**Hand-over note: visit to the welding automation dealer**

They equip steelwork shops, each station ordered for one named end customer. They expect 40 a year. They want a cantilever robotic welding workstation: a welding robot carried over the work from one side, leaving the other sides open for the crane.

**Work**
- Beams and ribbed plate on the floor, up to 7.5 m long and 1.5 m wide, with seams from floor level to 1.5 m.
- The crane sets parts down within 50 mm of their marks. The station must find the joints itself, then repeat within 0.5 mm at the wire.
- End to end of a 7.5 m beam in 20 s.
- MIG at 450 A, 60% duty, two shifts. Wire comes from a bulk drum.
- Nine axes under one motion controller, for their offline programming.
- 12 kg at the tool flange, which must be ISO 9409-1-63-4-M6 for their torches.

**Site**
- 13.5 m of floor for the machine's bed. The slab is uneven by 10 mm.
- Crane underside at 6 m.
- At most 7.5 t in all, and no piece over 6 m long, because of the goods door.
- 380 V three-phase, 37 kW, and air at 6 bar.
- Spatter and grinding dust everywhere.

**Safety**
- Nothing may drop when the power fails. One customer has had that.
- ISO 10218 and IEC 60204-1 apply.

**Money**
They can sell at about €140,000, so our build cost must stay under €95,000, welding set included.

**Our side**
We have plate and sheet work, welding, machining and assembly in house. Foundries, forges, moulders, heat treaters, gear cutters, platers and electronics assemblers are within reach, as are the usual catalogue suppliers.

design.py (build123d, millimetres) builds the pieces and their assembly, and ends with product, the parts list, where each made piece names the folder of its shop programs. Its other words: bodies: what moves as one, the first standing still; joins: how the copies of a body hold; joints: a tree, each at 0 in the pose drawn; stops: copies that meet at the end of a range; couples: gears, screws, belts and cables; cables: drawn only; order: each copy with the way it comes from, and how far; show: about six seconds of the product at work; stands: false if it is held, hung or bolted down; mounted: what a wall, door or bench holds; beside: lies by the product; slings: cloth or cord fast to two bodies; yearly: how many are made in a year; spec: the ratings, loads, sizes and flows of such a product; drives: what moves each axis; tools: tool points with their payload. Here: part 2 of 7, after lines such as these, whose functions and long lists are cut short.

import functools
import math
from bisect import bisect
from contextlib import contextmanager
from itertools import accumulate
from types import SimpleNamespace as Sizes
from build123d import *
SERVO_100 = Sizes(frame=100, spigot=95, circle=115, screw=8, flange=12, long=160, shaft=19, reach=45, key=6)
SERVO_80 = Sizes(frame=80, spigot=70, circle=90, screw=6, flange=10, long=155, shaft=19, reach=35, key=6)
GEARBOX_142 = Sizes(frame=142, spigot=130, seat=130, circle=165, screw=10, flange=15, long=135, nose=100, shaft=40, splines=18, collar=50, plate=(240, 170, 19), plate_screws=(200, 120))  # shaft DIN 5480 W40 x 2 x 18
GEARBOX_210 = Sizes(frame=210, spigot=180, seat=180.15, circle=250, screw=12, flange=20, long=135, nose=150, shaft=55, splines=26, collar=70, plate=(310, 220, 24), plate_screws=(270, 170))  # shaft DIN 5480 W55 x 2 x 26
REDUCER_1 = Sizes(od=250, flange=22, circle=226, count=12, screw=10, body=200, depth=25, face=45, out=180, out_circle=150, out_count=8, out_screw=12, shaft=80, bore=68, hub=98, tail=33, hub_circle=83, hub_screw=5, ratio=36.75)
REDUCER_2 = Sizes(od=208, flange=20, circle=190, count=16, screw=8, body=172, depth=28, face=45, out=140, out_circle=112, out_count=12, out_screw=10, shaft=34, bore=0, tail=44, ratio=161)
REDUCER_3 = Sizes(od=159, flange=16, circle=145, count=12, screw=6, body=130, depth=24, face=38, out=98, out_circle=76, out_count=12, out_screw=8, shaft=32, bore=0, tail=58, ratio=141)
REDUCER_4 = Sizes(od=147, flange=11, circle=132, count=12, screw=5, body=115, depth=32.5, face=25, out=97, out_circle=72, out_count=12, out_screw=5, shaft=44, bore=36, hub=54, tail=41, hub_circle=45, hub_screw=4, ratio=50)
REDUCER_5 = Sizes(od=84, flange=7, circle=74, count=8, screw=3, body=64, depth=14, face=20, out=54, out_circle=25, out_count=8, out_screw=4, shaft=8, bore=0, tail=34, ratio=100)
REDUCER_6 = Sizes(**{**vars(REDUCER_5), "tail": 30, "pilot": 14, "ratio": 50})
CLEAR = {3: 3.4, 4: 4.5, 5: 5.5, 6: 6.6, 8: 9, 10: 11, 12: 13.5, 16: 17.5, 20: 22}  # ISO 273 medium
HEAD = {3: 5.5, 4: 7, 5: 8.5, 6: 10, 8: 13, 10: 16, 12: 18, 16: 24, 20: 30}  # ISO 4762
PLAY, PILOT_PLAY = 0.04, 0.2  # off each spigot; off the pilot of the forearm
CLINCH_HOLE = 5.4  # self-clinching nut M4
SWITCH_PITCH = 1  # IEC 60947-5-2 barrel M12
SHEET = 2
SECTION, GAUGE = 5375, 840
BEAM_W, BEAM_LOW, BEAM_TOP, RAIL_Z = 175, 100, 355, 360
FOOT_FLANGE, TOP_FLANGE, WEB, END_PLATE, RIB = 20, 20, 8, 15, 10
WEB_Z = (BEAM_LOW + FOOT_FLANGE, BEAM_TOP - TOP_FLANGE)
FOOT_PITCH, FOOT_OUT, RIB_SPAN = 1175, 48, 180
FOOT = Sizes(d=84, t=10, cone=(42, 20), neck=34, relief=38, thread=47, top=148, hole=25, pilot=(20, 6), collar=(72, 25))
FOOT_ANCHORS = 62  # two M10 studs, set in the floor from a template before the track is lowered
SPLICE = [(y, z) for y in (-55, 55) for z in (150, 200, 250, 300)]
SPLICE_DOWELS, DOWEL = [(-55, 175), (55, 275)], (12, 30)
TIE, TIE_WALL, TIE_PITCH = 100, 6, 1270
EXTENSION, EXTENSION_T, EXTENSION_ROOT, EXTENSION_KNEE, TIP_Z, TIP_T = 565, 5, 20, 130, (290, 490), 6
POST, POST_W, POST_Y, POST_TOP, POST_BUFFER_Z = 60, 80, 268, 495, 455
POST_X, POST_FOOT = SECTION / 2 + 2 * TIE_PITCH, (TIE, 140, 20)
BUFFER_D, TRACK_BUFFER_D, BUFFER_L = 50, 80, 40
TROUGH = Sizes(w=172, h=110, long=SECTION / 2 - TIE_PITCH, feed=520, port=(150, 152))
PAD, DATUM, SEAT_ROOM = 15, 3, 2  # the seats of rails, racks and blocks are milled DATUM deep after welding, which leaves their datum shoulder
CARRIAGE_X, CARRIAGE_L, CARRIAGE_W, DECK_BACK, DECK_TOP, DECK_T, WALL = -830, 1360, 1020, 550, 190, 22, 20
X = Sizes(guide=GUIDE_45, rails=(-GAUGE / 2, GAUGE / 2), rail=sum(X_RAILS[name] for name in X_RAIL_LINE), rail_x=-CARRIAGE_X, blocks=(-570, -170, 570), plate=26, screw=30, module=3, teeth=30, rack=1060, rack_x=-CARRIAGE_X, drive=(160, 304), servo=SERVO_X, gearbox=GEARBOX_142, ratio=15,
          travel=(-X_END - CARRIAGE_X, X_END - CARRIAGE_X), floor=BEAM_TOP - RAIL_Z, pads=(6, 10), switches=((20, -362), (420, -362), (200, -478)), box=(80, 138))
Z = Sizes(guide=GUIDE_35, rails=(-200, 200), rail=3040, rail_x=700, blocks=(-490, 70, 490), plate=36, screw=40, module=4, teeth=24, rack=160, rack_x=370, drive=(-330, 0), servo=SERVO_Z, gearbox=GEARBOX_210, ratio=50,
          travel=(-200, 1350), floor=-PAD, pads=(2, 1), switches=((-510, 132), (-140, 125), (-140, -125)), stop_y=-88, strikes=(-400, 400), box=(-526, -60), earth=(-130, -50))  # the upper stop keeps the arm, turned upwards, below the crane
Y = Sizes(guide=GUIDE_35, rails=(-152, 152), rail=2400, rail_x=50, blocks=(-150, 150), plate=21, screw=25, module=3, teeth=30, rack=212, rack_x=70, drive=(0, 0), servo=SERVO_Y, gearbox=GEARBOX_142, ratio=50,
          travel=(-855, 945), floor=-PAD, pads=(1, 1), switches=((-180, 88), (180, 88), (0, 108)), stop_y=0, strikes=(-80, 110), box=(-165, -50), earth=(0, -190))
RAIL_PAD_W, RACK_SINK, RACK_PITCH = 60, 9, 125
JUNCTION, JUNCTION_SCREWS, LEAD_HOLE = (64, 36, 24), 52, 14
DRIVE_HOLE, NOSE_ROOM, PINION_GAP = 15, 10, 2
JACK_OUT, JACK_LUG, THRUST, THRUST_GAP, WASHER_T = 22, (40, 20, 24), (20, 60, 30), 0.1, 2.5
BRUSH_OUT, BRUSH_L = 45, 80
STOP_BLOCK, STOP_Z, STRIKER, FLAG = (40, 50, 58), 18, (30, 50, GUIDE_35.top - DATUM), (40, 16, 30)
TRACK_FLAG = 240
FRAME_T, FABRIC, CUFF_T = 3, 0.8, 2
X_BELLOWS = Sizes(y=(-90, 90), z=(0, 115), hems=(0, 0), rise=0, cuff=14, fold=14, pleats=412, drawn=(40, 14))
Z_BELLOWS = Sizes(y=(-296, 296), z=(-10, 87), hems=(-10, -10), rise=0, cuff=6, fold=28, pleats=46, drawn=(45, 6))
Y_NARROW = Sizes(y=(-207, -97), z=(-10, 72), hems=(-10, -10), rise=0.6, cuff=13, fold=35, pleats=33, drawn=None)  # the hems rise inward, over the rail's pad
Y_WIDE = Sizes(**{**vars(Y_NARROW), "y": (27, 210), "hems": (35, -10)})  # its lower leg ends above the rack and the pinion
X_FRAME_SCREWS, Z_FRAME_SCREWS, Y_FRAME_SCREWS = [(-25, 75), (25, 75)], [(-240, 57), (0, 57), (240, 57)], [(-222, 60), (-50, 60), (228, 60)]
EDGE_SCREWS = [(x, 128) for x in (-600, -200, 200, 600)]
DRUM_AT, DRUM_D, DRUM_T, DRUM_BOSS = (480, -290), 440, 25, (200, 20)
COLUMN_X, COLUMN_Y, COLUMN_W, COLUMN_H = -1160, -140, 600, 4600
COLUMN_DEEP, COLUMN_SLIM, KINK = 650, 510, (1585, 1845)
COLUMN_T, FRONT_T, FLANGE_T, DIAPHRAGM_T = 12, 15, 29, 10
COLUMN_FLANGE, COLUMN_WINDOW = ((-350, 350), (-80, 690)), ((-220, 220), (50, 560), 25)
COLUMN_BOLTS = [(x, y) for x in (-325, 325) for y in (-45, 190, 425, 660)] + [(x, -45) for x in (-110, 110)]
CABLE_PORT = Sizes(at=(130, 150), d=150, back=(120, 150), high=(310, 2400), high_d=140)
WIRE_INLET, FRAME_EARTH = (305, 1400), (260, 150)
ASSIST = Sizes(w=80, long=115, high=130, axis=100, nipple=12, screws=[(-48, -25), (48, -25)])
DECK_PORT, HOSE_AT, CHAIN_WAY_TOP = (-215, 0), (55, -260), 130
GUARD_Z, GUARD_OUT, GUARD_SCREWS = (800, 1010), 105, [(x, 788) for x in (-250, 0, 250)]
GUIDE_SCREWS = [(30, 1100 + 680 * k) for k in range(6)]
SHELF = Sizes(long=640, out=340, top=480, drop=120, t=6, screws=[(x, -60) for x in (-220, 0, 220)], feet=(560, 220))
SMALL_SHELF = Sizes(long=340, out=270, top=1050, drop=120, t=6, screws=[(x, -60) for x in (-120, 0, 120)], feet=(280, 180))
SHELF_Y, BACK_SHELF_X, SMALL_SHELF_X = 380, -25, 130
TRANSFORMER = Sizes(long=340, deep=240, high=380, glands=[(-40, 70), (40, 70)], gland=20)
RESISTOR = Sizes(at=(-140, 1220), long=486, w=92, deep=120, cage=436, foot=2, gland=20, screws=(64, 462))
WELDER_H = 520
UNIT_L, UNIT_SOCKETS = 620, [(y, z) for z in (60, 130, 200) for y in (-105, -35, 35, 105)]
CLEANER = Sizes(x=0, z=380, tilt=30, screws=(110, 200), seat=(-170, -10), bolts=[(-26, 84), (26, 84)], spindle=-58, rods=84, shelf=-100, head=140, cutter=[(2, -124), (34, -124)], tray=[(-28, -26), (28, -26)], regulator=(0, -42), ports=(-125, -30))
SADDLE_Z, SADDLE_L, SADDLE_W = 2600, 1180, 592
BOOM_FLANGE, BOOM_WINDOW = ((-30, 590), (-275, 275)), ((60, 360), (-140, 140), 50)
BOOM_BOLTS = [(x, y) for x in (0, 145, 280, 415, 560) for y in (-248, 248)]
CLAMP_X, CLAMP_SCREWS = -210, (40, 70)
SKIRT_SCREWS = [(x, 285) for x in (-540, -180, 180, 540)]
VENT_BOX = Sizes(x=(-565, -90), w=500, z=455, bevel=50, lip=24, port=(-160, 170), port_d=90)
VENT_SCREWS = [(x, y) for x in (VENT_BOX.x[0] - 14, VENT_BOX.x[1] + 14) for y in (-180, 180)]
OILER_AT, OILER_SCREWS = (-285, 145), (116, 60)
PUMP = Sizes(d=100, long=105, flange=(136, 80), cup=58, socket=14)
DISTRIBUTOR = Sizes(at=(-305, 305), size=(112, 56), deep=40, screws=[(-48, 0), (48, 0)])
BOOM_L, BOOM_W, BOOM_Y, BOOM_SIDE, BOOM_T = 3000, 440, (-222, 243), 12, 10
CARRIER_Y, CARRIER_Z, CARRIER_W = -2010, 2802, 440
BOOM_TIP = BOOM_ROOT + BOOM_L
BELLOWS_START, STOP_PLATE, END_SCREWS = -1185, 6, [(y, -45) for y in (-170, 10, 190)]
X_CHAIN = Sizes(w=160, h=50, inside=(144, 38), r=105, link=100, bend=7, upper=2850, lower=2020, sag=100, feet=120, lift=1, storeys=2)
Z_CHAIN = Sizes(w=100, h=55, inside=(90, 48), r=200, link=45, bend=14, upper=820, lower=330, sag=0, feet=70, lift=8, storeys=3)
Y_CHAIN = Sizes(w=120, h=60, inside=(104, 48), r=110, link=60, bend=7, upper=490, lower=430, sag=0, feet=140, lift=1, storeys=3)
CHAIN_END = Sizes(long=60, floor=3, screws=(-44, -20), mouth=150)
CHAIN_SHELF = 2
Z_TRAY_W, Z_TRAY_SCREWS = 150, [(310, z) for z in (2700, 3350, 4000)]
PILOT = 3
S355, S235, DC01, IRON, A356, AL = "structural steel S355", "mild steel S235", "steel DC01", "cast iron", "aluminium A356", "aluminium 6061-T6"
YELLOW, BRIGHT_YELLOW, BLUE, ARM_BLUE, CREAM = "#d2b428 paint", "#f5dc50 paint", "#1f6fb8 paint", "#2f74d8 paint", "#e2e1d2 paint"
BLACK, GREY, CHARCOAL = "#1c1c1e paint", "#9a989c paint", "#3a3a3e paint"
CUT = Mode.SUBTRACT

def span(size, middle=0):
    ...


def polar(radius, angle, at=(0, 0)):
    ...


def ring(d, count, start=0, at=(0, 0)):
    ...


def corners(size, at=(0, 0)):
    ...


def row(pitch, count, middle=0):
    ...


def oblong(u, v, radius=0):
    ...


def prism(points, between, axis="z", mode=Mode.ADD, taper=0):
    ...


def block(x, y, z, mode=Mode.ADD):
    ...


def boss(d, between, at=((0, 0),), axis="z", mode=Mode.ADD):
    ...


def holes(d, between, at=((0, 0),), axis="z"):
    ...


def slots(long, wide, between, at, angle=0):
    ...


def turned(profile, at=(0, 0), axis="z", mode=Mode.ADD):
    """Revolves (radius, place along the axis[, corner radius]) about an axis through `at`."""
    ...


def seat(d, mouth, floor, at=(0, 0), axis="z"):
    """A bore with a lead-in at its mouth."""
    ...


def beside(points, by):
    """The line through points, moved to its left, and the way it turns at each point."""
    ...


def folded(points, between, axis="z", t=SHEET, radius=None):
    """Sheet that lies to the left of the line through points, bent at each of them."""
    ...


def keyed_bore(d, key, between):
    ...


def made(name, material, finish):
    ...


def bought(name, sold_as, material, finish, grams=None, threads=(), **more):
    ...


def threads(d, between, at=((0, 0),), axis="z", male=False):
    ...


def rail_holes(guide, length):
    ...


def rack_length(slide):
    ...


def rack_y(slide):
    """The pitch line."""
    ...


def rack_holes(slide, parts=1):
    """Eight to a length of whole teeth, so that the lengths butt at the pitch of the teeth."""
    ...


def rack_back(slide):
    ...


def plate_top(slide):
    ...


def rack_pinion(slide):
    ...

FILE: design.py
@made("Travel pinion", "case-hardening steel 16MnCr5", "blackened steel")
def make_travel_pinion():
    return rack_pinion(X)


@made("Lift pinion", "case-hardening steel 16MnCr5", "blackened steel")
def make_lift_pinion():
    return rack_pinion(Z)


def pinion_washer(g):
    with BuildPart() as washer:
        boss(g.collar, (-5, 0))
        holes(CLEAR[12], (-5, 0))
    return washer.part


@made("Pinion washer", S235, "zinc steel")
def make_pinion_washer():
    return pinion_washer(GEARBOX_142)


@made("Lift washer", S235, "zinc steel")
def make_lift_washer():
    return pinion_washer(GEARBOX_210)


def drive_plate(g):
    long, wide, t = g.plate
    with BuildPart() as plate:
        prism(oblong(span(long), span(wide), 8), (0, t))
        seat(g.seat, t, 0)  # the lift's has more play: the boom's weight keeps the spigot on one side
        holes(CLEAR[g.screw], (0, t), ring(g.circle, 4, 45))
        holes(HEAD[g.screw] + 1.5, (0, g.screw + 1), ring(g.circle, 4, 45))
        holes(DRIVE_HOLE, (0, t), corners(g.plate_screws))  # 1.5 each way to set the mesh
    return plate.part


@made("Drive plate", S355, "blackened steel")
def make_drive_plate():
    return drive_plate(GEARBOX_142)


@made("Lift drive plate", S355, "blackened steel")
def make_lift_drive_plate():
    return drive_plate(GEARBOX_210)


@made("Jack lug", S235, BLUE)
def make_jack_lug():
    with BuildPart() as lug:
        block(span(JACK_LUG[0]), span(JACK_LUG[1]), (0, JACK_LUG[2]))
        holes(10, span(JACK_LUG[1]), [(0, JACK_LUG[2] / 2)], "y")
    return lug.part


@made("Stop block", S235, BLACK)
def make_stop_block():
    with BuildPart() as stop:
        block((0, STOP_BLOCK[0]), span(STOP_BLOCK[1]), (0, STOP_BLOCK[2]))
        holes(10, (0, STOP_BLOCK[0]), [(0, PAD + STOP_Z)], "x")
    return stop.part


@made("Thrust block", S235, BLUE)
def make_thrust_block():
    with BuildPart() as thrust:
        block(span(THRUST[0]), span(THRUST[1]), (0, THRUST[2]))
    return thrust.part


@made("Striker", S355, BLUE)
def make_striker():
    with BuildPart() as striker:
        block(span(STRIKER[0]), span(STRIKER[1]), (0, STRIKER[2]))
    return striker.part


def switch_flag(long):
    with BuildPart() as flag:
        block(span(long), span(FLAG[1]), (0, FLAG[2]))
    return flag.part


@made("Switch flag", S235, BLACK)
def make_switch_flag():
    return switch_flag(FLAG[0])


@made("Track flag", S235, BLACK)
def make_track_flag():
    return switch_flag(TRACK_FLAG)


def buffer(d, stud):
    with BuildPart() as pad:
        turned([(0, -25), (stud / 2, -25), (stud / 2, 0), (d / 2, 0), (d / 2, BUFFER_L, 10), (0, BUFFER_L)])
    return pad.part


@bought("Buffer", "polyurethane stop buffer 50 x 40, stud M10", "rubber", "#d8cf8e plastic", 130, threads(10, (0, -25), male=True))
def make_buffer():
    return buffer(BUFFER_D, 10)


@bought("Track buffer", "cellular polyurethane crane buffer 80 x 40, 300 J, stud M12", "rubber", "#d8cf8e plastic", 250, threads(12, (0, -25), male=True))
def make_track_buffer():
    return buffer(TRACK_BUFFER_D, 12)


@bought("Limit switch", "inductive proximity sensor M12 x 1, 85 long, 4 mm range, 24 V PNP", "brass", "nickel", 45, [{**threads(12, (0, 80), male=True)[0], "pitch": SWITCH_PITCH}])
def make_limit_switch():
    with BuildPart() as switch:
        turned([(0, 0), (6, 0), (6, 80), (4.5, 80), (4.5, 85), (0, 85)])
    return switch.part


def brush_at(slide):
    return (slide.drive[0] + slide.gearbox.plate[0] / 2 + BRUSH_OUT, rack_y(slide))


@bought("Oil brush", "oil brush on a threaded tube M8, with metering nipple", "brass", "brass", 25, threads(8, (8, BRUSH_L - 8), male=True))
def make_oil_brush():
    with BuildPart() as brush:
        boss(6, (0, BRUSH_L))
        boss(8, (8, BRUSH_L - 8))
        holes(2.5, (0, BRUSH_L))
    return brush.part


def junction_screws(at=(0, 0)):
    return [(x, at[1]) for x in span(JUNCTION_SCREWS, at[0])]


@bought("Junction box", "sealed junction box with eight keyed sockets, 250 V 12 A", "PBT-GF30", "black plastic")
def make_junction_box():
    with BuildPart() as box:
        prism(oblong(span(JUNCTION[0]), span(JUNCTION[1]), 4), (0, JUNCTION[2] - 4))
        boss(8, (JUNCTION[2] - 4, JUNCTION[2]), [(x, y) for x in row(11, 4) for y in (-9, 9)])
        holes(CLEAR[4], (0, JUNCTION[2]), junction_screws())
    return box.part


# ---- Reducers of the arm: the flange seats on z = 0, the output looks up, the input down
def reducer_case(r):
    with BuildPart() as case:
        turned([(r.shaft / 2 + 0.05, -r.depth), (r.body / 2 - 1, -r.depth), ((r.body - PLAY) / 2, 1 - r.depth), ((r.body - PLAY) / 2, 0), (r.od / 2, 0), (r.od / 2, r.flange), ((r.body - PLAY) / 2, r.flange),
                ((r.body - PLAY) / 2, r.face - 4), (r.out / 2 + 0.05, r.face - 4), (r.out / 2 + 0.05, 6.05), (r.out / 2 + 3, 6.05), (r.out / 2 + 3, 1.95), (r.shaft / 2 + 2.1, 1.95), (r.shaft / 2 + 2.1, -2.05), (r.shaft / 2 + 0.05, -2.05)])
        holes(CLEAR[r.screw], (0, r.flange), ring(r.circle, r.count))
    return case.part


def output_threads(r):
    return threads(r.out_screw, (r.face, r.face - 2.5 * r.out_screw), ring(r.out_circle, r.out_count))


def reducer_output(r):
    edge, bore = (r.out - PLAY) / 2, r.shaft / 2 + 0.05
    middle = [(r.bore / 2, r.face), (r.bore / 2, r.face - 5)] if r.bore else [(0, r.face), (0, r.face - 5)]
    with BuildPart() as output:
        turned([(bore, 2), (edge + 2.5, 2), (edge + 2.5, 6), (edge, 6), (edge, r.face), *middle, (bore, r.face - 5)])
        holes(r.out_screw, (r.face - 2.5 * r.out_screw, r.face), ring(r.out_circle, r.out_count))
        if r is REDUCER_6:
            holes(r.pilot, (r.face - PILOT, r.face))
    return output.part


def hub_threads(r):
    return threads(r.hub_screw, (-r.tail, 7 - r.tail), ring(r.hub_circle, 6))


def reducer_input(r, servo=None):
    with BuildPart() as shaft:
        boss(r.shaft, (-r.tail, r.face - 5.1))
        boss(r.shaft + 4, (-2, 1.95))
        if r.bore:
            boss(r.hub - PLAY, (-r.tail, -r.depth - 0.4))
            holes(r.bore, (-r.tail, r.face))
            holes(r.hub_screw, (-r.tail, 7 - r.tail), ring(r.hub_circle, 6))
        elif servo:
            keyed_bore(servo.shaft, servo.key, (-r.tail, servo.reach - r.tail))
        else:
            block((r.shaft / 2 - 0.5, r.shaft), span(r.shaft), (-r.tail, -r.depth - 1), CUT)
    return shaft.part


SOLD_1, SOLD_2, SOLD_3 = "hollow cycloidal reducer 100C, 36.75 to 1, 980 N m", "cycloidal reducer 100N, 161 to 1, 1000 N m", "cycloidal reducer 42N, 141 to 1, 412 N m"
SOLD_4, SOLD_5, SOLD_6 = "strain wave reducer, sealed hollow unit 32, 50 to 1, 76 N m", "strain wave reducer, flat shaft unit 17, 100 to 1, 24 N m", "strain wave reducer, flat shaft unit 17, 50 to 1, 16 N m"


@bought("J1 reducer", SOLD_1, "steel", "steel", 11000)
def make_j1_reducer():
    return reducer_case(REDUCER_1)


@bought("J1 output", SOLD_1, "steel", "steel", 7200, output_threads(REDUCER_1))
def make_j1_output():
    return reducer_output(REDUCER_1)


@bought("J1 input", SOLD_1, "steel", "steel", 850, hub_threads(REDUCER_1))
def make_j1_input():
    return reducer_input(REDUCER_1)


@bought("J2 reducer", SOLD_2, "steel", ARM_BLUE, 8200)
def make_j2_reducer():
    return reducer_case(REDUCER_2)


@bought("J2 output", SOLD_2, "steel", "steel", 4400, output_threads(REDUCER_2))
def make_j2_output():
    return reducer_output(REDUCER_2)


@bought("J2 input", SOLD_2, "steel", "steel", 480)
def make_j2_input():
    return reducer_input(REDUCER_2, SERVO_100)


@bought("J3 reducer", SOLD_3, "steel", ARM_BLUE, 4000)
def make_j3_reducer():
    return reducer_case(REDUCER_3)


@bought("J3 output", SOLD_3, "steel", "steel", 1800, output_threads(REDUCER_3))
def make_j3_output():
    return reducer_output(REDUCER_3)


@bought("J3 input", SOLD_3, "steel", "steel", 480)
def make_j3_input():
    return reducer_input(REDUCER_3, SERVO_80)


@bought("J4 reducer", SOLD_4, "steel", "steel", 2100)
def make_j4_reducer():
    return reducer_case(REDUCER_4)


@bought("J4 output", SOLD_4, "steel", "steel", 900, output_threads(REDUCER_4))
def make_j4_output():
    return reducer_output(REDUCER_4)


@bought("J4 input", SOLD_4, "steel", "steel", 280, hub_threads(REDUCER_4))
def make_j4_input():
    return reducer_input(REDUCER_4)


@bought("J5 reducer", SOLD_5, "steel", "steel", 400)
def make_j5_reducer():
    return reducer_case(REDUCER_5)


@bought("J5 output", SOLD_5, "steel", "steel", 230, output_threads(REDUCER_5))
def make_j5_output():
    return reducer_output(REDUCER_5)


@bought("J5 input", SOLD_5, "steel", "steel", 20)
def make_j5_input():
    return reducer_input(REDUCER_5)


@bought("J6 reducer", SOLD_6, "steel", "steel", 400)
def make_j6_reducer():
    return reducer_case(REDUCER_6)


@bought("J6 output", SOLD_6, "steel", "steel", 230, output_threads(REDUCER_6))
def make_j6_output():
    return reducer_output(REDUCER_6)


@bought("J6 input", SOLD_6, "steel", "steel", 20)
def make_j6_input():
    return reducer_input(REDUCER_6)


# ---- Bellows and drag chains
def arch(size, outer, inner):
    """The cloth's section, between two depths under the crest of a pleat."""
    (y0, y1), (z0, z1) = size.y, size.z

    def edge(deep):
        left, right = [max(hem, z0 + size.rise * deep) for hem in size.hems]
        return [(y0 + deep, left), (y0 + deep, z1 - deep), (y1 - deep, z1 - deep), (y1 - deep, right)]

    return edge(outer) + edge(inner)[::-1]


def bellows(size, between):
    """Pleated cloth along x, with a flat cuff at each end. The pleats flatten as it is drawn out."""
    length = between[1] - between[0]
    webs = 2 * (round(length / size.drawn[0]) if size.drawn else size.pleats)
    apart = (length - 2 * CUFF_T) / webs
    deep = size.drawn[1] if size.drawn else math.sqrt(size.fold ** 2 - apart ** 2)
    folds = [(CUFF_T + apart * k, (deep - FABRIC) * (k % 2), FABRIC) for k in range(webs + 1)]
    with BuildPart() as cover:
        add(Solid.make_loft([Wire.make_polygon([(x, *p) for p in arch(size, sunk, sunk + t)]) for x, sunk, t in [(0, 0, size.cuff), *folds, (length, 0, size.cuff)]], ruled=True), clean=False)
    return cover.part


X_LEFT, X_RIGHT = (-SECTION - EXTENSION - CARRIAGE_X, -CARRIAGE_L / 2 - FRAME_T), (CARRIAGE_L / 2 + FRAME_T, SECTION + EXTENSION - CARRIAGE_X)
DECK_Z = RAIL_Z + DECK_TOP
Z_LOWER, Z_UPPER = (DECK_Z + GUARD_Z[1] - SADDLE_Z, -SADDLE_L / 2 - FRAME_T), (SADDLE_L / 2 + FRAME_T, DECK_Z + COLUMN_H - COLUMN_T - SADDLE_Z)
Y_INNER, Y_OUTER = (BELLOWS_START, -CARRIER_W / 2 - FRAME_T), (CARRIER_W / 2 + FRAME_T, BOOM_TIP + BOOM_T)


@bought("Track bellows left", "flame-resistant pleated way cover 180 x 115, 412 pleats of 14, closed 665, open 9800", "fabric", "#161618 fabric")
def make_track_bellows_left():
    return bellows(X_BELLOWS, X_LEFT)


@bought("Track bellows right", "flame-resistant pleated way cover 180 x 115, 412 pleats of 14, closed 665, open 9800, other hand", "fabric", "#161618 fabric")
def make_track_bellows_right():
    return bellows(X_BELLOWS, X_RIGHT)


@bought("Column bellows lower", "flame-resistant pleated way cover 592 x 97, 46 pleats of 28, closed 80, open 2190, lower", "fabric", "#e4e6e8 fabric")
def make_column_bellows_lower():
    return bellows(Z_BELLOWS, Z_LOWER)


@bought("Column bellows upper", "flame-resistant pleated way cover 592 x 97, 46 pleats of 28, closed 80, open 2190, upper", "fabric", "#e4e6e8 fabric")
def make_column_bellows_upper():
    return bellows(Z_BELLOWS, Z_UPPER)


@bought("Boom bellows wide inner", "flame-resistant pleated way cover 183 x 82, 33 pleats of 35, closed 57, open 1960, inner", "fabric", "#161618 fabric")
def make_boom_bellows_wide_inner():
    return bellows(Y_WIDE, Y_INNER)


@bought("Boom bellows wide outer", "flame-resistant pleated way cover 183 x 82, 33 pleats of 35, closed 57, open 1960, outer", "fabric", "#161618 fabric")
def make_boom_bellows_wide_outer():
    return bellows(Y_WIDE, Y_OUTER)


@bought("Boom bellows narrow inner", "flame-resistant pleated way cover 110 x 82, 33 pleats of 35, closed 57, open 1960, inner", "fabric", "#161618 fabric")
def make_boom_bellows_narrow_inner():
    return bellows(Y_NARROW, Y_INNER)


@bought("Boom bellows narrow outer", "flame-resistant pleated way cover 110 x 82, 33 pleats of 35, closed 57, open 1960, outer", "fabric", "#161618 fabric")
def make_boom_bellows_narrow_outer():
    return bellows(Y_NARROW, Y_OUTER)


def chain_screws(chain, at=(0, 0)):
    return [(u, at[1]) for u in span(chain.w + 22, at[0])]


def chain_pins(chain):
    """The moving end is at the origin, the bend at +x, the other run below."""
    out, back, bend = round(chain.upper / chain.link), round(chain.lower / chain.link), chain.bend
    pins = [(chain.upper * k / out, -chain.sag * math.sin(math.pi * max(k - 1, 0) / (out - 1)) ** 2) for k in range(out)]
    pins += [polar(chain.r, 90 - 180 * k / bend, (chain.upper, -chain.r)) for k in range(bend)]
    return pins + [(chain.upper - chain.lower * k / back, -2 * chain.r) for k in range(back + 1)]


def drag_chain(chain):
    pins = chain_pins(chain)

    def notched(side):
        edge, root = beside(pins, side * chain.h / 2)[0], beside(pins, side * (chain.h / 2 - 4))[0]
        return [p for a, b, c in zip(edge, edge[1:], root[1:]) for p in (*[(a[0] + f * (b[0] - a[0]), a[1] + f * (b[1] - a[1])) for f in (0.06, 0.94)], c)]

    with BuildPart() as links:
        prism(notched(1) + notched(-1)[::-1], span(chain.w), "y")
        block((0, 8), span(chain.w + 40), span(chain.h))
        prism(beside(pins, chain.inside[1] / 2)[0] + beside(pins, -chain.inside[1] / 2)[0][::-1], span(chain.inside[0]), "y", CUT)
        for level in row((chain.inside[1] + CHAIN_SHELF) / chain.storeys, chain.storeys - 1):  # shelves keep the lines in single layers, and the welding current from the servo and data cables
            under, over = [beside(pins[3:], side)[0] for side in span(CHAIN_SHELF, level)]
            prism(over + under[::-1], span(chain.inside[0]), "y")
        block((10, CHAIN_END.mouth), span(chain.inside[0]), (-chain.h, 0), CUT)
        for side in (-1, 1):
            holes(0.4 * chain.h, (side * (chain.w / 2 - 2), side * chain.w / 2), pins[1:-1], "y")
        holes(CLEAR[8], (0, 8), chain_screws(chain), "x")
    return links.part


def end_screws(chain, at=(0, 0)):
    return [(at[0] + x, y) for x in CHAIN_END.screws for y in span(chain.feet, at[1])]


def chain_end(chain):
    """The fixed end, on the tray's floor behind the last link, with slots for the ties that grip the lines. Its feet point outward where the tray has room."""
    along, bed = (-CHAIN_END.long, 0), chain.lift + 2
    with BuildPart() as end:
        block(along, span(chain.feet + 16), (0, CHAIN_END.floor))
        block(along, span(chain.w), (0, chain.h))
        block(along, span(chain.inside[0]), (bed, chain.h), CUT)
        holes(13, (CHAIN_END.floor, chain.h), end_screws(chain))
        holes(CLEAR[6], (0, CHAIN_END.floor), end_screws(chain))
        slots(12, 4, (0, bed), [(-CHAIN_END.long / 2, y) for y in row(chain.feet / 7, 5)])
    return end.part


SOLD_X_CHAIN = "closed drag chain 160 x 50, R105, with shelf, dividers and end brackets"
SOLD_Z_CHAIN, SOLD_Y_CHAIN = [f"closed drag chain {chain.w} x {chain.h}, R{chain.r}, {len(chain_pins(chain)) - 1} links, with two shelves, dividers and end brackets" for chain in (Z_CHAIN, Y_CHAIN)]


@bought("X chain", SOLD_X_CHAIN, "PA6-GF30", "#45464e plastic")
def make_x_chain():
    return drag_chain(X_CHAIN)


@bought("X chain end", SOLD_X_CHAIN, "PA6-GF30", "#45464e plastic")
def make_x_chain_end():
    return chain_end(X_CHAIN)


@bought("Z chain", SOLD_Z_CHAIN, "PA6-GF30", "#2a2a2e plastic")
def make_z_chain():
    return drag_chain(Z_CHAIN)


@bought("Z chain end", SOLD_Z_CHAIN, "PA6-GF30", "#2a2a2e plastic")
def make_z_chain_end():
    return chain_end(Z_CHAIN)


@bought("Y chain", SOLD_Y_CHAIN, "PA6-GF30", "#2a2a2e plastic")
def make_y_chain():
    return drag_chain(Y_CHAIN)


@bought("Y chain end", SOLD_Y_CHAIN, "PA6-GF30", "#2a2a2e plastic")
def make_y_chain_end():
    return chain_end(Y_CHAIN)


# ---- Track: each beam is a welded I-section; the origin is on the floor under its middle
X_RAIL_HOLES = rail_holes(X.guide, X.rail)


def top_flange(end, with_rack):
    """For the section at that end of the track; it is tapped through the holes of its pads."""
    z = (WEB_Z[1], BEAM_TOP)
    own = lambda places, across=0: [(x - end * SECTION / 2, y + across) for x, y in places if x * end > 0]
    with BuildPart() as flange:
        block(span(SECTION), span(BEAM_W), z)
        holes(X.guide.screw, z, own(X_RAIL_HOLES))
        if with_rack:
            holes(8, z, own(rack_holes(X), rack_y(X) - GAUGE / 2))
    return flange.part

@made("Front top flange", S355, YELLOW)
def make_front_top_flange():
    return top_flange(1, False)


@made("Rear top flange", S355, YELLOW)
def make_rear_top_flange():
    return top_flange(1, True)


@made("Left rear top flange", S355, YELLOW)
def make_left_rear_top_flange():
    return top_flange(-1, True)


@made("Foot flange", S355, YELLOW)
def make_foot_flange():
    with BuildPart() as flange:
        block(span(SECTION - 2 * END_PLATE), span(BEAM_W), (BEAM_LOW, WEB_Z[0]))
        holes(FOOT.hole, (BEAM_LOW, WEB_Z[0]), [(x, FOOT_OUT) for x in row(FOOT_PITCH, 5)])
    return flange.part


@made("Beam web", S355, YELLOW)
def make_beam_web():
    with BuildPart() as web:
        block(span(SECTION - 2 * END_PLATE), span(WEB), WEB_Z)
    return web.part


@made("Beam rib", S355, YELLOW)
def make_beam_rib():
    with BuildPart() as rib:
        (low, high), snipe = WEB_Z, 12
        prism([(WEB / 2 + snipe, low), (BEAM_W / 2, low), (BEAM_W / 2, high), (WEB / 2 + snipe, high), (WEB / 2, high - snipe), (WEB / 2, low + snipe)], span(RIB), "x")
    return rib.part


@made("Beam end plate", S355, YELLOW)
def make_beam_end_plate():
    with BuildPart() as plate:
        block(span(END_PLATE), span(BEAM_W), (BEAM_LOW, WEB_Z[1]))
        holes(CLEAR[16], span(END_PLATE), SPLICE, "x")
        holes(DOWEL[0], span(END_PLATE), SPLICE_DOWELS, "x")
    return plate.part


@made("Cross tie", S235, YELLOW)
def make_cross_tie():
    with BuildPart() as tie:
        prism(oblong(span(TIE), (0, TIE), 2 * TIE_WALL), span(GAUGE - WEB), "y")
        prism(oblong(span(TIE - 2 * TIE_WALL), (TIE_WALL, TIE - TIE_WALL), TIE_WALL), span(GAUGE), "y", CUT)
    return tie.part


@made("Levelling foot", S355, "blackened steel")
def make_levelling_foot():
    pilot, low = FOOT.pilot[0] / 2, FOOT.t - FOOT.pilot[1]
    with BuildPart() as foot:
        turned([(0, low), (pilot - 1, low), (pilot, low + 1), (pilot, FOOT.t), (FOOT.cone[0] / 2, FOOT.t), (FOOT.cone[0] / 2, FOOT.cone[1] - 4), (FOOT.neck / 2, FOOT.cone[1]), (FOOT.neck / 2, FOOT.relief),
                (10, FOOT.relief), (10, FOOT.thread - 2), (12, FOOT.thread), (12, FOOT.top - 2), (10, FOOT.top), (0, FOOT.top)])
    return foot.part


@made("Foot plate", S355, "blackened steel")
def make_foot_plate():
    with BuildPart() as plate:
        boss(FOOT.d, (0, FOOT.t))
        holes(FOOT.pilot[0] + 0.5, (0, FOOT.t))
        holes(CLEAR[10], (0, FOOT.t), ring(FOOT_ANCHORS, 2))
    return plate.part


@made("Foot collar", S355, "blackened steel")
def make_foot_collar():
    """Spreads the levelling nut's load into the beam's flange."""
    with BuildPart() as collar:
        boss(FOOT.collar[0], (0, FOOT.collar[1]))
        holes(FOOT.hole, (0, FOOT.collar[1]))
    return collar.part


@made("Extension side", S235, YELLOW)
def make_extension_side():
    with BuildPart() as side:
        prism([(0, BEAM_LOW), (EXTENSION_KNEE, BEAM_LOW), (EXTENSION, TIP_Z[0]), (EXTENSION, BEAM_TOP), (0, BEAM_TOP)], span(EXTENSION_T), "y")
    return side.part


@made("Extension top", S235, YELLOW)
def make_extension_top():
    with BuildPart() as top:
        block((0, EXTENSION), span(BEAM_W - 2 * EXTENSION_T), (BEAM_TOP - EXTENSION_T, BEAM_TOP))
    return top.part


@made("Extension root", S235, YELLOW)
def make_extension_root():
    with BuildPart() as plate:
        prism(oblong(span(BEAM_W - 2 * EXTENSION_T), (BEAM_LOW, BEAM_TOP - EXTENSION_T), 10), (0, EXTENSION_ROOT), "x")
        holes(16, (0, EXTENSION_ROOT), SPLICE, "x")
    return plate.part


@made("Extension tip", S235, CHARCOAL)
def make_extension_tip():
    with BuildPart() as plate:
        prism(oblong(X_BELLOWS.y, TIP_Z, 6), (0, TIP_T), "x")
    return plate.part


@made("Post foot", S355, YELLOW)
def make_post_foot():
    with BuildPart() as foot:
        prism(oblong(span(POST_FOOT[0]), span(POST_FOOT[1]), 6), (0, POST_FOOT[2]))  # takes the blow into the tie's side walls
    return foot.part


@made("Buffer post", S235, BRIGHT_YELLOW)
def make_buffer_post():
    with BuildPart() as post:
        block(span(POST), span(POST_W), (WEB_Z[0] + TIE + POST_FOOT[2], POST_TOP))
        holes(12, (-POST / 2, 2), [(0, POST_BUFFER_Z)], "x")
    return post.part


X_FIXED = CARRIAGE_X + CARRIAGE_L / 2 + X_CHAIN.upper - X_CHAIN.lower
GLIDE_LONG, GLIDE_SHORT = 1400, X_FIXED - CHAIN_END.long - 1


def trough(fed):
    """Guides both runs of the X chain. The length next to the splice has the port for the supply lines."""
    half = TROUGH.w / 2
    with BuildPart() as tray:
        folded([(-half, TROUGH.h), (-half, 0), (half, 0), (half, TROUGH.h)], (0, TROUGH.long if fed else TIE_PITCH), "x")
        if fed:
            prism(oblong(span(TROUGH.port[0], TROUGH.feed), span(TROUGH.port[1]), 6), (0, SHEET), mode=CUT)
            holes(CLEAR[6], (0, SHEET), end_screws(X_CHAIN, (X_FIXED, 0)))
    return tray.part


@made("X chain tray", DC01, BLACK)
def make_x_chain_tray():
    return trough(False)


@made("X feed tray", DC01, BLACK)
def make_x_feed_tray():
    return trough(True)


def glide_deck(long):
    """Level with the chain's lower run: the upper run slides on over it, and the supply lines come in under it."""
    half = X_CHAIN.w / 2
    with BuildPart() as deck:
        folded([(half, 0), (half, X_CHAIN.h), (-half, X_CHAIN.h), (-half, 0)], (0, long), "x")
    return deck.part


@made("Long glide deck", "stainless steel 304", "steel")
def make_long_glide_deck():
    return glide_deck(GLIDE_LONG)


@made("Short glide deck", "stainless steel 304", "steel")
def make_short_glide_deck():
    return glide_deck(GLIDE_SHORT)


# ---- X carriage
def block_screws(slide):
    return [p for x in slide.blocks for y in slide.rails for p in corners(slide.guide.holes, (x, y))]


def land(slide):
    """What stays between the blocks' two seats; the blocks of the second rail lie against it."""
    return (slide.rails[0] + slide.guide.wide / 2 + SEAT_ROOM, slide.rails[1] - slide.guide.wide / 2)


def carriage_plate(slide, long, across):
    """Each slide's plate, with the seats and holes for its blocks, drive and switches."""
    z, screw = (slide.guide.top - DATUM, plate_top(slide)), slide.guide.thread
    block(span(long), across, (slide.guide.top, z[1]))
    block(span(long), land(slide), z)
    holes(CLEAR[screw], z, block_screws(slide))
    holes(HEAD[screw] + 1.5, (z[1] - screw - 1, z[1]), block_screws(slide))
    holes(slide.gearbox.nose + NOSE_ROOM, z, [slide.drive])
    holes(12, z, corners(slide.gearbox.plate_screws, slide.drive) + list(slide.switches))
    holes(8, z, [brush_at(slide)])
    holes(4, (z[1] - 12, z[1]), junction_screws(slide.box))


@made("Carriage sole", S355, BLUE)
def make_carriage_sole():
    with BuildPart() as sole:
        carriage_plate(X, CARRIAGE_L, span(CARRIAGE_W))
        for x, y in (((-620, -380), span(560)), ((-280, -110), span(560)), ((20, 600), (-280, 80))):
            prism(oblong(x, y, 40), (0, plate_top(X)), mode=CUT)
        for side in (-1, 1):
            holes(6, (side * CARRIAGE_L / 2, side * (CARRIAGE_L / 2 - 14)), [(y + u, v) for y in X.rails for u, v in X_FRAME_SCREWS], "x")
    return sole.part


@made("Carriage side", S355, BLUE)
def make_carriage_side():
    with BuildPart() as wall:
        block(span(CARRIAGE_L), span(WALL), (plate_top(X), DECK_TOP - DECK_T))
        holes(6, span(WALL), EDGE_SCREWS, "y")
    return wall.part


X_CHAIN_Z = WEB_Z[0] + TIE + SHEET + X_CHAIN.h / 2 + 2 * X_CHAIN.r + X_CHAIN.lift - RAIL_Z


@made("Carriage cross wall", S355, BLUE)
def make_carriage_cross_wall():
    with BuildPart() as wall:
        block(span(WALL), span(CARRIAGE_W - 2 * WALL), (plate_top(X), DECK_TOP - DECK_T))
        holes(8, span(WALL), chain_screws(X_CHAIN, (0, X_CHAIN_Z)), "x")
        prism(oblong(span(X_CHAIN.w - 4), (0, CHAIN_WAY_TOP), 8), span(WALL), "x", CUT)  # cable way
    return wall.part


DECK_WINDOW = (*[span(170, at) for at in DECK_PORT], 15)


@made("Carriage deck", S355, BLUE)
def make_carriage_deck():
    with BuildPart() as deck:
        z = (DECK_TOP - DECK_T, DECK_TOP)
        block(span(CARRIAGE_L), (-CARRIAGE_W / 2, DECK_BACK), z)
        prism(oblong(span(X.gearbox.plate[0] + 20, X.drive[0]), (X.drive[1] - 190, X.drive[1] + 105), 15), z, mode=CUT)
        prism(oblong(*DECK_WINDOW), z, mode=CUT)  # cable way
        holes(21, z, block_screws(X))  # ways for the key
        holes(30, z, [*X.switches, brush_at(X), HOSE_AT])  # for the socket spanner and the air hose
        holes(20, z, [(x + COLUMN_X - CARRIAGE_X, y + COLUMN_Y) for x, y in COLUMN_BOLTS])
        holes(10, z, ring(100, 3, 90, DRUM_AT))
    return deck.part


@made("Edge cover", DC01, BRIGHT_YELLOW)
def make_edge_cover():
    with BuildPart() as cover:
        folded([(0, 140), (0, 114), (16, 98), (16, -8)], span(CARRIAGE_L), "x")
        holes(CLEAR[6], (0, SHEET), EDGE_SCREWS, "y")
    return cover.part


@made("X bellows frame", S235, BLACK)
def make_x_bellows_frame():
    with BuildPart() as frame:
        block((0, FRAME_T), X_BELLOWS.y, X_BELLOWS.z)
        block((0, FRAME_T), span(152), (0, 50), CUT)
        holes(CLEAR[6], (0, FRAME_T), X_FRAME_SCREWS, "x")
    return frame.part


@made("Drum boss", S235, BLUE)
def make_drum_boss():
    with BuildPart() as pad:
        boss(DRUM_BOSS[0], (0, DRUM_BOSS[1]))
        holes(CLEAR[10], (0, DRUM_BOSS[1]), ring(100, 3, 90))
    return pad.part


@made("Drum plate", S235, CREAM)
def make_drum_plate():
    with BuildPart() as plate:
        boss(DRUM_D, (0, DRUM_T))
        holes(CLEAR[10], (0, DRUM_T), ring(100, 3, 90))
        holes(17.5, (DRUM_T - 11, DRUM_T), ring(100, 3, 90))
    return plate.part


# ---- Column
COLUMN_Z = (FLANGE_T, COLUMN_H - COLUMN_T)
COLUMN_BACK = [(COLUMN_DEEP, COLUMN_Z[0]), (COLUMN_DEEP, KINK[0]), (COLUMN_SLIM, KINK[1]), (COLUMN_SLIM, COLUMN_Z[1])]
COLUMN_INSIDE = span(COLUMN_W - 2 * COLUMN_T)


@made("Column flange", S355, BLUE)
def make_column_flange():
    with BuildPart() as flange:
        prism(oblong(*COLUMN_FLANGE, 10), (0, FLANGE_T))
        prism(oblong(*COLUMN_WINDOW), (0, FLANGE_T), mode=CUT)
        holes(CLEAR[20], (0, FLANGE_T), COLUMN_BOLTS)
    return flange.part


def column_side(right):
    t = span(COLUMN_T)
    with BuildPart() as side:
        prism([(0, COLUMN_Z[0]), *COLUMN_BACK, (0, COLUMN_Z[1])], t, "x")
        holes(CABLE_PORT.d, t, [CABLE_PORT.at], "x")
        holes(6, t, GUIDE_SCREWS, "x")
        if right:
            holes(10, t, [(SHELF_Y + u, SHELF.top + v) for u, v in SHELF.screws], "x")
            holes(6, t, Z_TRAY_SCREWS, "x")
            holes(CABLE_PORT.high_d, t, [CABLE_PORT.high], "x")
            holes(6, t, [(WIRE_INLET[0] + u, WIRE_INLET[1] + v) for u, v in ASSIST.screws], "x")
    return side.part


@made("Column left side", S355, BLUE)
def make_column_left_side():
    return column_side(False)


@made("Column right side", S355, BLUE)
def make_column_right_side():
    return column_side(True)


@bought("Assist feeder", "torque-controlled two-roll wire assist feeder 24 V 40 W, 60 N, insulated, with quick couplings", "PA6-GF30", "#232325 plastic", 1800)
def make_assist_feeder():
    """The wire runs through it along y."""
    with BuildPart() as feeder:
        prism(oblong(span(ASSIST.w), span(ASSIST.long), 8), (0, ASSIST.high))
        prism(oblong(span(ASSIST.w + 32), span(24, ASSIST.screws[0][1]), 4), (0, 6))
        boss(18, span(ASSIST.long + 2 * ASSIST.nipple), [(0, ASSIST.axis)], "y")
        boss(14, (ASSIST.high, ASSIST.high + 8))  # socket
        holes(CLEAR[6], (0, 6), ASSIST.screws)
    return feeder.part


@bought("Earth stud", "earthing weld stud M6 x 16 with its nut", "steel", "copper")
def make_earth_stud():
    with BuildPart() as stud:
        boss(12, (0, 3))
        boss(6, (3, 16))
        prism(ring(11.5, 6), (6, 11))
    return stud.part


@made("Column front", S355, BLUE)
def make_column_front():
    with BuildPart() as front:
        block(COLUMN_INSIDE, (0, FRONT_T), COLUMN_Z)
        holes(6, (0, FRONT_T), GUARD_SCREWS, "y")
        holes(8, (0, FRONT_T), corners(CLEANER.screws, (CLEANER.x, CLEANER.z)), "y")
    return front.part


@made("Column back", S235, BLUE)
def make_column_back():
    with BuildPart() as back:
        folded(COLUMN_BACK, COLUMN_INSIDE, "x", COLUMN_T, 2 * COLUMN_T)
        holes(10, (COLUMN_DEEP - COLUMN_T, COLUMN_DEEP), [(x + u, size.top + v) for x, size in ((BACK_SHELF_X, SHELF), (SMALL_SHELF_X, SMALL_SHELF)) for u, v in size.screws], "y")
        holes(CABLE_PORT.d, (COLUMN_DEEP - COLUMN_T, COLUMN_DEEP), [CABLE_PORT.back], "y")
        holes(5, (COLUMN_DEEP - COLUMN_T, COLUMN_DEEP), corners(RESISTOR.screws, RESISTOR.at), "y")
    return back.part


def diaphragm(deep):
    with BuildPart() as plate:
        prism(oblong(COLUMN_INSIDE, (FRONT_T, deep - COLUMN_T), 25), span(DIAPHRAGM_T))
        prism(oblong(span(400), (100, deep - 100), 60), span(DIAPHRAGM_T), mode=CUT)
    return plate.part


@made("Lower diaphragm", S235, BLUE)
def make_lower_diaphragm():
    return diaphragm(COLUMN_DEEP)


@made("Upper diaphragm", S235, BLUE)
def make_upper_diaphragm():
    return diaphragm(COLUMN_SLIM)


@made("Column cap", S235, CHARCOAL)
def make_column_cap():
    with BuildPart() as cap:
        block(span(COLUMN_W), (-GUARD_OUT, COLUMN_SLIM), (0, COLUMN_T))
    return cap.part


def pad_hole(slide, screw):
    return CLEAR[screw] if slide is X else screw


def rail_pad(slide):
    """In lengths that the gantry mills in one go."""
    long = slide.rail / slide.pads[0]
    with BuildPart() as pad:
        block(span(long), span(RAIL_PAD_W), (slide.floor, 0))
        block(span(long), (slide.guide.w / 2, RAIL_PAD_W / 2), (0, DATUM))
        holes(pad_hole(slide, slide.guide.screw), (slide.floor, 0), rail_holes(slide.guide, long))
    return pad.part


def rack_pad(slide):
    along, edge = span(int(rack_length(slide) / slide.pads[1])), rack_back(slide) + 2 * DATUM
    with BuildPart() as pad:
        block(along, (-slide.module, edge), (slide.floor, 0))
        block(along, (rack_back(slide), edge), (0, DATUM))
        holes(pad_hole(slide, 8), (slide.floor, 0), rack_holes(slide, slide.pads[1]))
    return pad.part


@made("X rail pad", S355, YELLOW)
def make_x_rail_pad():
    return rail_pad(X)


@made("X rack pad", S355, YELLOW)
def make_x_rack_pad():
    return rack_pad(X)


@made("Z rail pad", S355, BLUE)
def make_z_rail_pad():
    return rail_pad(Z)


@made("Y rail pad", S355, BLUE)
def make_y_rail_pad():
    return rail_pad(Y)


@made("Z rack pad", S355, BLUE)
def make_z_rack_pad():
    return rack_pad(Z)


@made("Y rack pad", S355, BLUE)
def make_y_rack_pad():
    return rack_pad(Y)


@made("Cover guide", DC01, BLACK)
def make_cover_guide():
    with BuildPart() as strip:
        block(span(SHEET), (-98, 5), (GUARD_Z[1], COLUMN_Z[1]))
        for y, z in GUIDE_SCREWS:
            prism(oblong((-20, y + 10), span(24, z), 5), span(SHEET), "x")
        holes(CLEAR[6], span(SHEET), GUIDE_SCREWS, "x")
    return strip.part


GUARD = [(0, GUARD_Z[1]), (-GUARD_OUT, GUARD_Z[1]), (-GUARD_OUT, GUARD_Z[1] - 45), (-SHEET, GUARD_Z[0] + 2), (-SHEET, GUARD_Z[0] - 24)]


@made("Guard", DC01, CREAM)
def make_guard():
    with BuildPart() as guard:
        folded(GUARD, span(COLUMN_W), "x")
        holes(CLEAR[6], (-SHEET, 0), GUARD_SCREWS, "y")
    return guard.part


@made("Guard end", DC01, CREAM)
def make_guard_end():
    with BuildPart() as end:
        prism([*GUARD[:4], (0, GUARD[3][1])], span(SHEET), "x")
    return end.part


def wall_shelf(size):
    with BuildPart() as shelf:
        folded([(size.out, 0), (0, 0), (0, -size.drop)], span(size.long), "x", size.t)
        holes(CLEAR[10], (0, size.t), size.screws, "y")
        holes(CLEAR[8], (-size.t, 0), corners(size.feet, (0, size.out / 2)))
    return shelf.part


@made("Shelf", S235, CHARCOAL)
def make_shelf():
    return wall_shelf(SHELF)


@made("Transformer shelf", S235, CHARCOAL)
def make_transformer_shelf():
    return wall_shelf(SMALL_SHELF)


def floor_unit(high):
    """A sheet case on four tapped feet, with a sunk front panel, sockets and louvres."""
    with BuildPart() as case:
        prism(oblong(span(300), (0, high), 14), span(UNIT_L), "x")
        block((UNIT_L / 2 - 10, UNIT_L / 2), span(240), (0.62 * high, high - 30), CUT)
        boss(36, (-UNIT_L / 2 - 12, -UNIT_L / 2), UNIT_SOCKETS, "x")
        for z in row(24, 6, 0.45 * high):
            for side in (-1, 1):
                block((-250, 100), (side * 146, side * 150), span(9, z), CUT)
        holes(8, (0, 16), corners(SHELF.feet))
    return case.part


@bought("Welder", "pulsed MIG power source 500 A, 380 V 31 kVA, with its own breaker", "steel", CHARCOAL, 55000, threads(8, (0, 16), corners(SHELF.feet)))
def make_welder():
    front, high = UNIT_L / 2, WELDER_H
    with BuildPart() as welder:
        add(floor_unit(high))
        prism([(front - 50, 0), (front + 30, 0, 10), (front + 30, 0.6 * high, 60), (front + 4, high + 6, 24), (front - 50, high + 6)], span(308), "y")  # moulded front
        prism([(front + 24, 0.62 * high), (front + 2, high - 36), (front + 40, high - 36), (front + 40, 0.62 * high)], span(250), "y", CUT)  # sloping control panel
        for y in span(130):
            block((front, front + 20), span(90, y), span(36, high - 75), CUT)  # displays of current and voltage
            turned([(0, front), (22, front), (19, front + 40, 4), (0, front + 40)], (y, 0.72 * high), "x")  # their knobs
        for z in row(18, 5, 0.47 * high):
            prism(oblong(span(240), span(9, z), 4), (front + 22, front + 30), "x", CUT)  # air inlet
        prism(oblong(span(220), span(76, 0.28 * high), 8), (front + 30, front + 34), "x")  # lid of the fuses
        for y in row(85, 3):
            turned([(0, front + 30), (21, front + 30), (19, front + 44), (11, front + 44), (11, front + 32), (0, front + 32)], (y, 52), "x")  # sockets for a hand torch
        holes(8, (0, 16), corners(SHELF.feet))
        for y in span(220):  # carrying handles
            prism([(front - 250, high), (front - 220, high + 48, 20), (front - 70, high + 48, 20), (front - 40, high), (front - 68, high), (front - 86, high + 28, 8), (front - 204, high + 28, 8), (front - 222, high)], span(24, y), "y")
    return welder.part


@bought("Water cooler", "torch water cooler 380 V 400 W, 10 l tank", "steel", CHARCOAL, 30000, threads(8, (0, 16), corners(SHELF.feet)))
def make_water_cooler():
    return floor_unit(280)


@bought("Transformer", "enclosed three-phase servo transformer 380 V to 200 V, 8 kVA, fused", "steel", CHARCOAL, 55000, threads(8, (0, 16), corners(SMALL_SHELF.feet)))
def make_transformer():
    t = TRANSFORMER
    with BuildPart() as case:
        prism(oblong(span(t.deep), (0, t.high), 8), span(t.long), "x")
        boss(28, (t.long / 2, t.long / 2 + t.gland), t.glands, "x")
        for z in row(24, 8, t.high / 2):
            block(span(t.long - 80), (t.deep / 2 - 4, t.deep / 2), span(9, z), CUT)  # louvres
        holes(8, (0, 16), corners(SMALL_SHELF.feet))
    return case.part


@bought("Braking resistor", "braking resistor 47 ohm 600 W, 3 kW for 15 s, 800 V DC, in a vented touch guard, with thermal switch and earth terminal", "steel", "zinc steel", 3000)
def make_braking_resistor():
    """Takes what the Z motor gives back as the boom comes down. y is up, z out from the column."""
    r = RESISTOR
    with BuildPart() as resistor:
        prism(oblong(span(r.w), span(r.long), 4), (0, r.foot))
        prism(oblong(span(r.w), (0, r.deep), r.foot), span(r.cage), "y")
        slots(r.w - 24, 6, (r.deep - 4, r.deep), [(0, y) for y in row(24, 16)])
        boss(24, (-r.cage / 2 - r.gland, -r.cage / 2), [(0, r.deep / 2)], "y")
        holes(CLEAR[5], (0, r.foot), corners(r.screws))
    return resistor.part


SOLD_CLEANER, SOLD_STAND = "torch cleaning station with nozzle clamp, air motor, reamer and wire cutter, 24 V valve, 6 bar", "wall stand for the torch cleaner, with filter regulator"
CLEANER_SEAT = Pos(0, *CLEANER.seat) * Rot(CLEANER.tilt, 0, 0)  # the station leans out from the column: z along its spindle, y = 0 on the stand
CLEANER_THREADS = [{**t, **{end: list((CLEANER_SEAT * Pos(*t[end])).position) for end in ("from", "to")}} for t in threads(8, (0, 18), CLEANER.bolts, "y")]
REAMER_AT, CLEANER_RODS = [(0, CLEANER.spindle)], [(x, CLEANER.spindle) for x in span(CLEANER.rods)]


@bought("Cleaner stand", SOLD_STAND, "aluminium", BLUE, 3300, CLEANER_THREADS)
def make_cleaner_stand():
    top, foot = [polar(z, 90 + CLEANER.tilt, CLEANER.seat) for z in (100, -95)]
    with BuildPart() as stand:
        prism(oblong(span(140), span(230), 8), (-10, 0), "y")
        prism([(-10, top[1]), top, foot, (-10, foot[1])], span(80), "x")
        prism([(-35, 45, 12), (-165, 45, 12), (-105, -60, 12), (-35, -60, 12)], span(80), "x", CUT)
        holes(CLEAR[8], (-10, 0), corners(CLEANER.screws), "y")
        with Locations(CLEANER_SEAT):
            holes(8, (0, 18), CLEANER.bolts, "y")
    return stand.part


@bought("Air regulator", SOLD_STAND, "aluminium", "aluminium", 350)
def make_air_regulator():
    (x, y), low = CLEANER.regulator, polar(100, 90 + CLEANER.tilt, CLEANER.seat)[1]
    with BuildPart() as regulator:
        turned([(0, low), (14, low), (20, low + 12, 6), (20, low + 45), (0, low + 45)], (x, y))  # filter bowl
        prism(oblong(span(46, x), span(46, y), 6), (low + 45, low + 80))
        turned([(0, y - 23), (8, y - 23), (8, y - 32), (20, y - 32), (20, y - 50, 3), (0, y - 50)], (x, low + 62), "y")  # gauge
    return regulator.part


@bought("Regulator knob", SOLD_STAND, "PA6", "#6a1c28 plastic", 30)
def make_regulator_knob():
    low = polar(100, 90 + CLEANER.tilt, CLEANER.seat)[1] + 80
    with BuildPart() as knob:
        turned([(0, low), (19, low), (17, low + 36, 5), (0, low + 36)], CLEANER.regulator)
        holes(6, (low + 8, low + 36), ring(39, 8, 0, CLEANER.regulator))
    return knob.part


@bought("Cleaner body", SOLD_CLEANER, "aluminium", "#17508f paint", 5000, threads(6, (30, 16), CLEANER.cutter) + threads(6, (CLEANER.shelf - 12, CLEANER.shelf), CLEANER.tray))
def make_cleaner_body():
    """An open frame: back plate, shelf, and the cylinder of the wire cutter on its front."""
    c = CLEANER
    with BuildPart() as cleaner:
        prism(oblong(span(110), (c.shelf - 12, c.head), 4), (-10, 0), "y")
        prism(oblong(span(110), (-165, -5), 10), (c.shelf - 12, c.shelf))
        holes(50, (c.shelf - 12, c.shelf), REAMER_AT)  # the spatter falls through
        prism(oblong((-18, 55), (-165, -102), 12), (c.shelf, 30))
        block((-20, 57), (-167, -100), span(3, 5), CUT)
        boss(50, (0, 10), [(18, -134)])
        boss(14, (-30, 67), [c.ports], "x")  # socket of the valve, and air inlet
        holes(CLEAR[8], (-10, 0), c.bolts, "y")
        holes(CLEAR[6], (c.shelf - 12, c.shelf), CLEANER_RODS)
        holes(6, (c.shelf - 12, c.shelf), c.tray)
        holes(6, (16, 30), c.cutter)
    return cleaner.part


@bought("Cleaner spindle", SOLD_CLEANER, "steel", "steel", 2000, threads(6, (CLEANER.shelf, CLEANER.shelf + 16), CLEANER_RODS) + threads(6, (CLEANER.head, CLEANER.head - 16), CLEANER_RODS))
def make_cleaner_spindle():
    """The air motor rises on two rods and feeds its reamer into the nozzle."""
    with BuildPart() as spindle:
        boss(12, (CLEANER.shelf, CLEANER.head), CLEANER_RODS)
        prism(oblong(span(108), span(44, CLEANER.spindle), 16), (-5, 20))
        turned([(0, -80), (12, -80), (20, -68), (20, 38), (11, 48), (11, 70), (7, 70), (7, 120), (0, 120)], REAMER_AT[0])
        block(span(4), span(20, CLEANER.spindle), (85, 120), CUT)  # flutes
        for end in (CLEANER.shelf, CLEANER.head):
            holes(6, span(32, end), CLEANER_RODS)
    return spindle.part


@bought("Cleaner head", SOLD_CLEANER, "aluminium", "aluminium", 2500)
def make_cleaner_head():
    low = CLEANER.head
    with BuildPart() as head:
        prism(oblong(span(120), (-105, 10), 8), (low, low + 14))
        prism([(-34, -95), (34, -95), (34, -62), (18, -62), (0, -80), (-18, -62), (-34, -62)], (low + 14, low + 44))  # the nozzle is clamped in this vee
        prism(oblong(span(96), (-28, 10), 6), (low + 14, low + 54))  # clamping cylinder
        boss(18, (-42, -28), [(0, low + 32)], "y")
        holes(30, (low, low + 14), REAMER_AT)
        holes(CLEAR[6], (low, low + 14), CLEANER_RODS)
    return head.part


@bought("Wire cutter", SOLD_CLEANER, "steel", "#9a8a62 paint", 600)
def make_wire_cutter():
    with BuildPart() as cutter:
        block((-10, 46), (-160, -112), (30, 48))
        prism([(-10, 48), (46, 48), (46, 74, 4), (30, 74), (18, 54), (6, 74), (-10, 74, 4)], (-156, -140), "y")  # jaws
        prism(oblong(span(30, 18), (-60, 48), 8), (-173, -165), "y")  # link of the moving blade
        boss(12, (-178, -160), [(18, 38)], "y")
        holes(CLEAR[6], (30, 48), CLEANER.cutter)
    return cutter.part


@bought("Cleaner tray", SOLD_CLEANER, "steel", "#77726c paint", 900)
def make_cleaner_tray():
    top = CLEANER.shelf - 12
    with BuildPart() as tray:
        prism(oblong(span(100), (-135, -15), 8), (top - 95, top - 25))
        prism(oblong(span(96), (-133, -17), 6), (top - 93, top - 25), mode=CUT)
        block(span(80), (-17, -15), (top - 25, top))  # hanger
        block(span(80), (-35, -15), (top - 2, top))
        holes(CLEAR[6], (top - 2, top), CLEANER.tray)
    return tray.part


# ---- Saddle
@made("Saddle", S355, BLUE)
def make_saddle():
    with BuildPart() as saddle:
        z = (Z.guide.top - DATUM, plate_top(Z))
        clamps = [p for y in Z.rails for p in corners(CLAMP_SCREWS, (CLAMP_X, y))]
        carriage_plate(Z, SADDLE_L, span(SADDLE_W))
        holes(20, z, BOOM_BOLTS)
        holes(CLEAR[8], z, clamps)
        holes(14.5, (z[1] - 9, z[1]), clamps)
        holes(LEAD_HOLE, z, [(CLAMP_X, y) for y in Z.rails])
        holes(6, (z[1] - 14, z[1]), VENT_SCREWS + [(x, side * y) for x, y in SKIRT_SCREWS for side in (-1, 1)])
        for side in (-1, 1):
            holes(6, (side * SADDLE_L / 2, side * (SADDLE_L / 2 - 14)), Z_FRAME_SCREWS, "x")
    return saddle.part


@made("Boom ledge", S355, BLUE)
def make_boom_ledge():
    with BuildPart() as ledge:
        block((-25, 0), span(400), (0, 25))
    return ledge.part


@made("Saddle skirt", DC01, CREAM)
def make_saddle_skirt():
    with BuildPart() as skirt:
        folded([(BOOM_FLANGE[1][1] + 1, 0), (COLUMN_W / 2 + 7, 0), (COLUMN_W / 2 + 7, -105)], span(SADDLE_L), "x")
        holes(CLEAR[6], (0, SHEET), SKIRT_SCREWS)
    return skirt.part


@made("Z bellows frame", S235, BLACK)
def make_z_bellows_frame():
    with BuildPart() as frame:
        block((0, FRAME_T), Z_BELLOWS.y, Z_BELLOWS.z)
        block((0, FRAME_T), span(520), (-PAD, 46), CUT)
        holes(CLEAR[6], (0, FRAME_T), Z_FRAME_SCREWS, "x")
    return frame.part


VENT_SIDE = [(VENT_BOX.x[1], plate_top(Z) + SHEET), (VENT_BOX.x[1], VENT_BOX.z), (VENT_BOX.x[0] + VENT_BOX.bevel, VENT_BOX.z), (VENT_BOX.x[0], VENT_BOX.z - VENT_BOX.bevel), (VENT_BOX.x[0], plate_top(Z) + SHEET)]


@made("Vented box front", DC01, CREAM)
def make_vented_box_front():
    with BuildPart() as wrap:
        folded([*VENT_SIDE[1:], (VENT_BOX.x[0] - VENT_BOX.lip, VENT_SIDE[0][1])], span(VENT_BOX.w), "y")
        slots(44, 8, (VENT_BOX.z - SHEET, VENT_BOX.z), [(x, y) for x in row(36, 8, -300) for y in row(56, 7)], -55)
        holes(CLEAR[6], (plate_top(Z), plate_top(Z) + SHEET), VENT_SCREWS[:2])
    return wrap.part


@made("Vented box top", DC01, CREAM)
def make_vented_box_top():
    with BuildPart() as top:
        folded([(VENT_BOX.x[1] + VENT_BOX.lip, VENT_SIDE[0][1]), VENT_SIDE[0], (VENT_BOX.x[1], VENT_BOX.z - SHEET)], span(VENT_BOX.w), "y")
        holes(CLEAR[6], (plate_top(Z), plate_top(Z) + SHEET), VENT_SCREWS[2:])
    return top.part


OILER_NUTS = corners(OILER_SCREWS, OILER_AT) + [(DISTRIBUTOR.at[0] + x, DISTRIBUTOR.at[1] + z) for x, z in DISTRIBUTOR.screws]


def vent_side(left):
    with BuildPart() as side:
        prism(VENT_SIDE, span(SHEET), "y")
        if left:
            holes(CLINCH_HOLE, span(SHEET), OILER_NUTS, "y")
            holes(36, span(SHEET), [OILER_AT, DISTRIBUTOR.at], "y")
        else:
            holes(VENT_BOX.port_d, span(SHEET), [VENT_BOX.port], "y")  # cable way
    return side.part


@made("Vented box left", DC01, CREAM)
def make_vented_box_left():
    return vent_side(True)


@made("Vented box right", DC01, CREAM)
def make_vented_box_right():
    return vent_side(False)


SOLD_OILER = "central lubrication pump 24 V 20 W with reservoir and pressure gauge"

@bought("Lubricator", SOLD_OILER, "PA6-GF30", "black plastic", 1200)
def make_lubricator():
    """x is up, y out from the wall."""
    r = PUMP.d / 2
    with BuildPart() as pump:
        prism(oblong(*map(span, PUMP.flange), 10), (0, 4), "y")
        turned([(0, 4), (r + 4, 4), (r + 4, 22, 3), (r, 24), (r - 2, PUMP.long, 14), (0, PUMP.long)], axis="y")
        turned([(0, 0), (16, 0), (16, r + 12), (19, r + 12), (19, r + 30, 4), (0, r + 30)], (26, 0), "x")  # filler cap
        boss(76, (-r - 6, 0), [(PUMP.cup, 0)], "x")  # neck of the reservoir
        boss(12, (-PUMP.socket, 0), axis="y")  # M12 socket
        holes(CLEAR[4], (0, 4), corners(OILER_SCREWS), "y")
    return pump.part
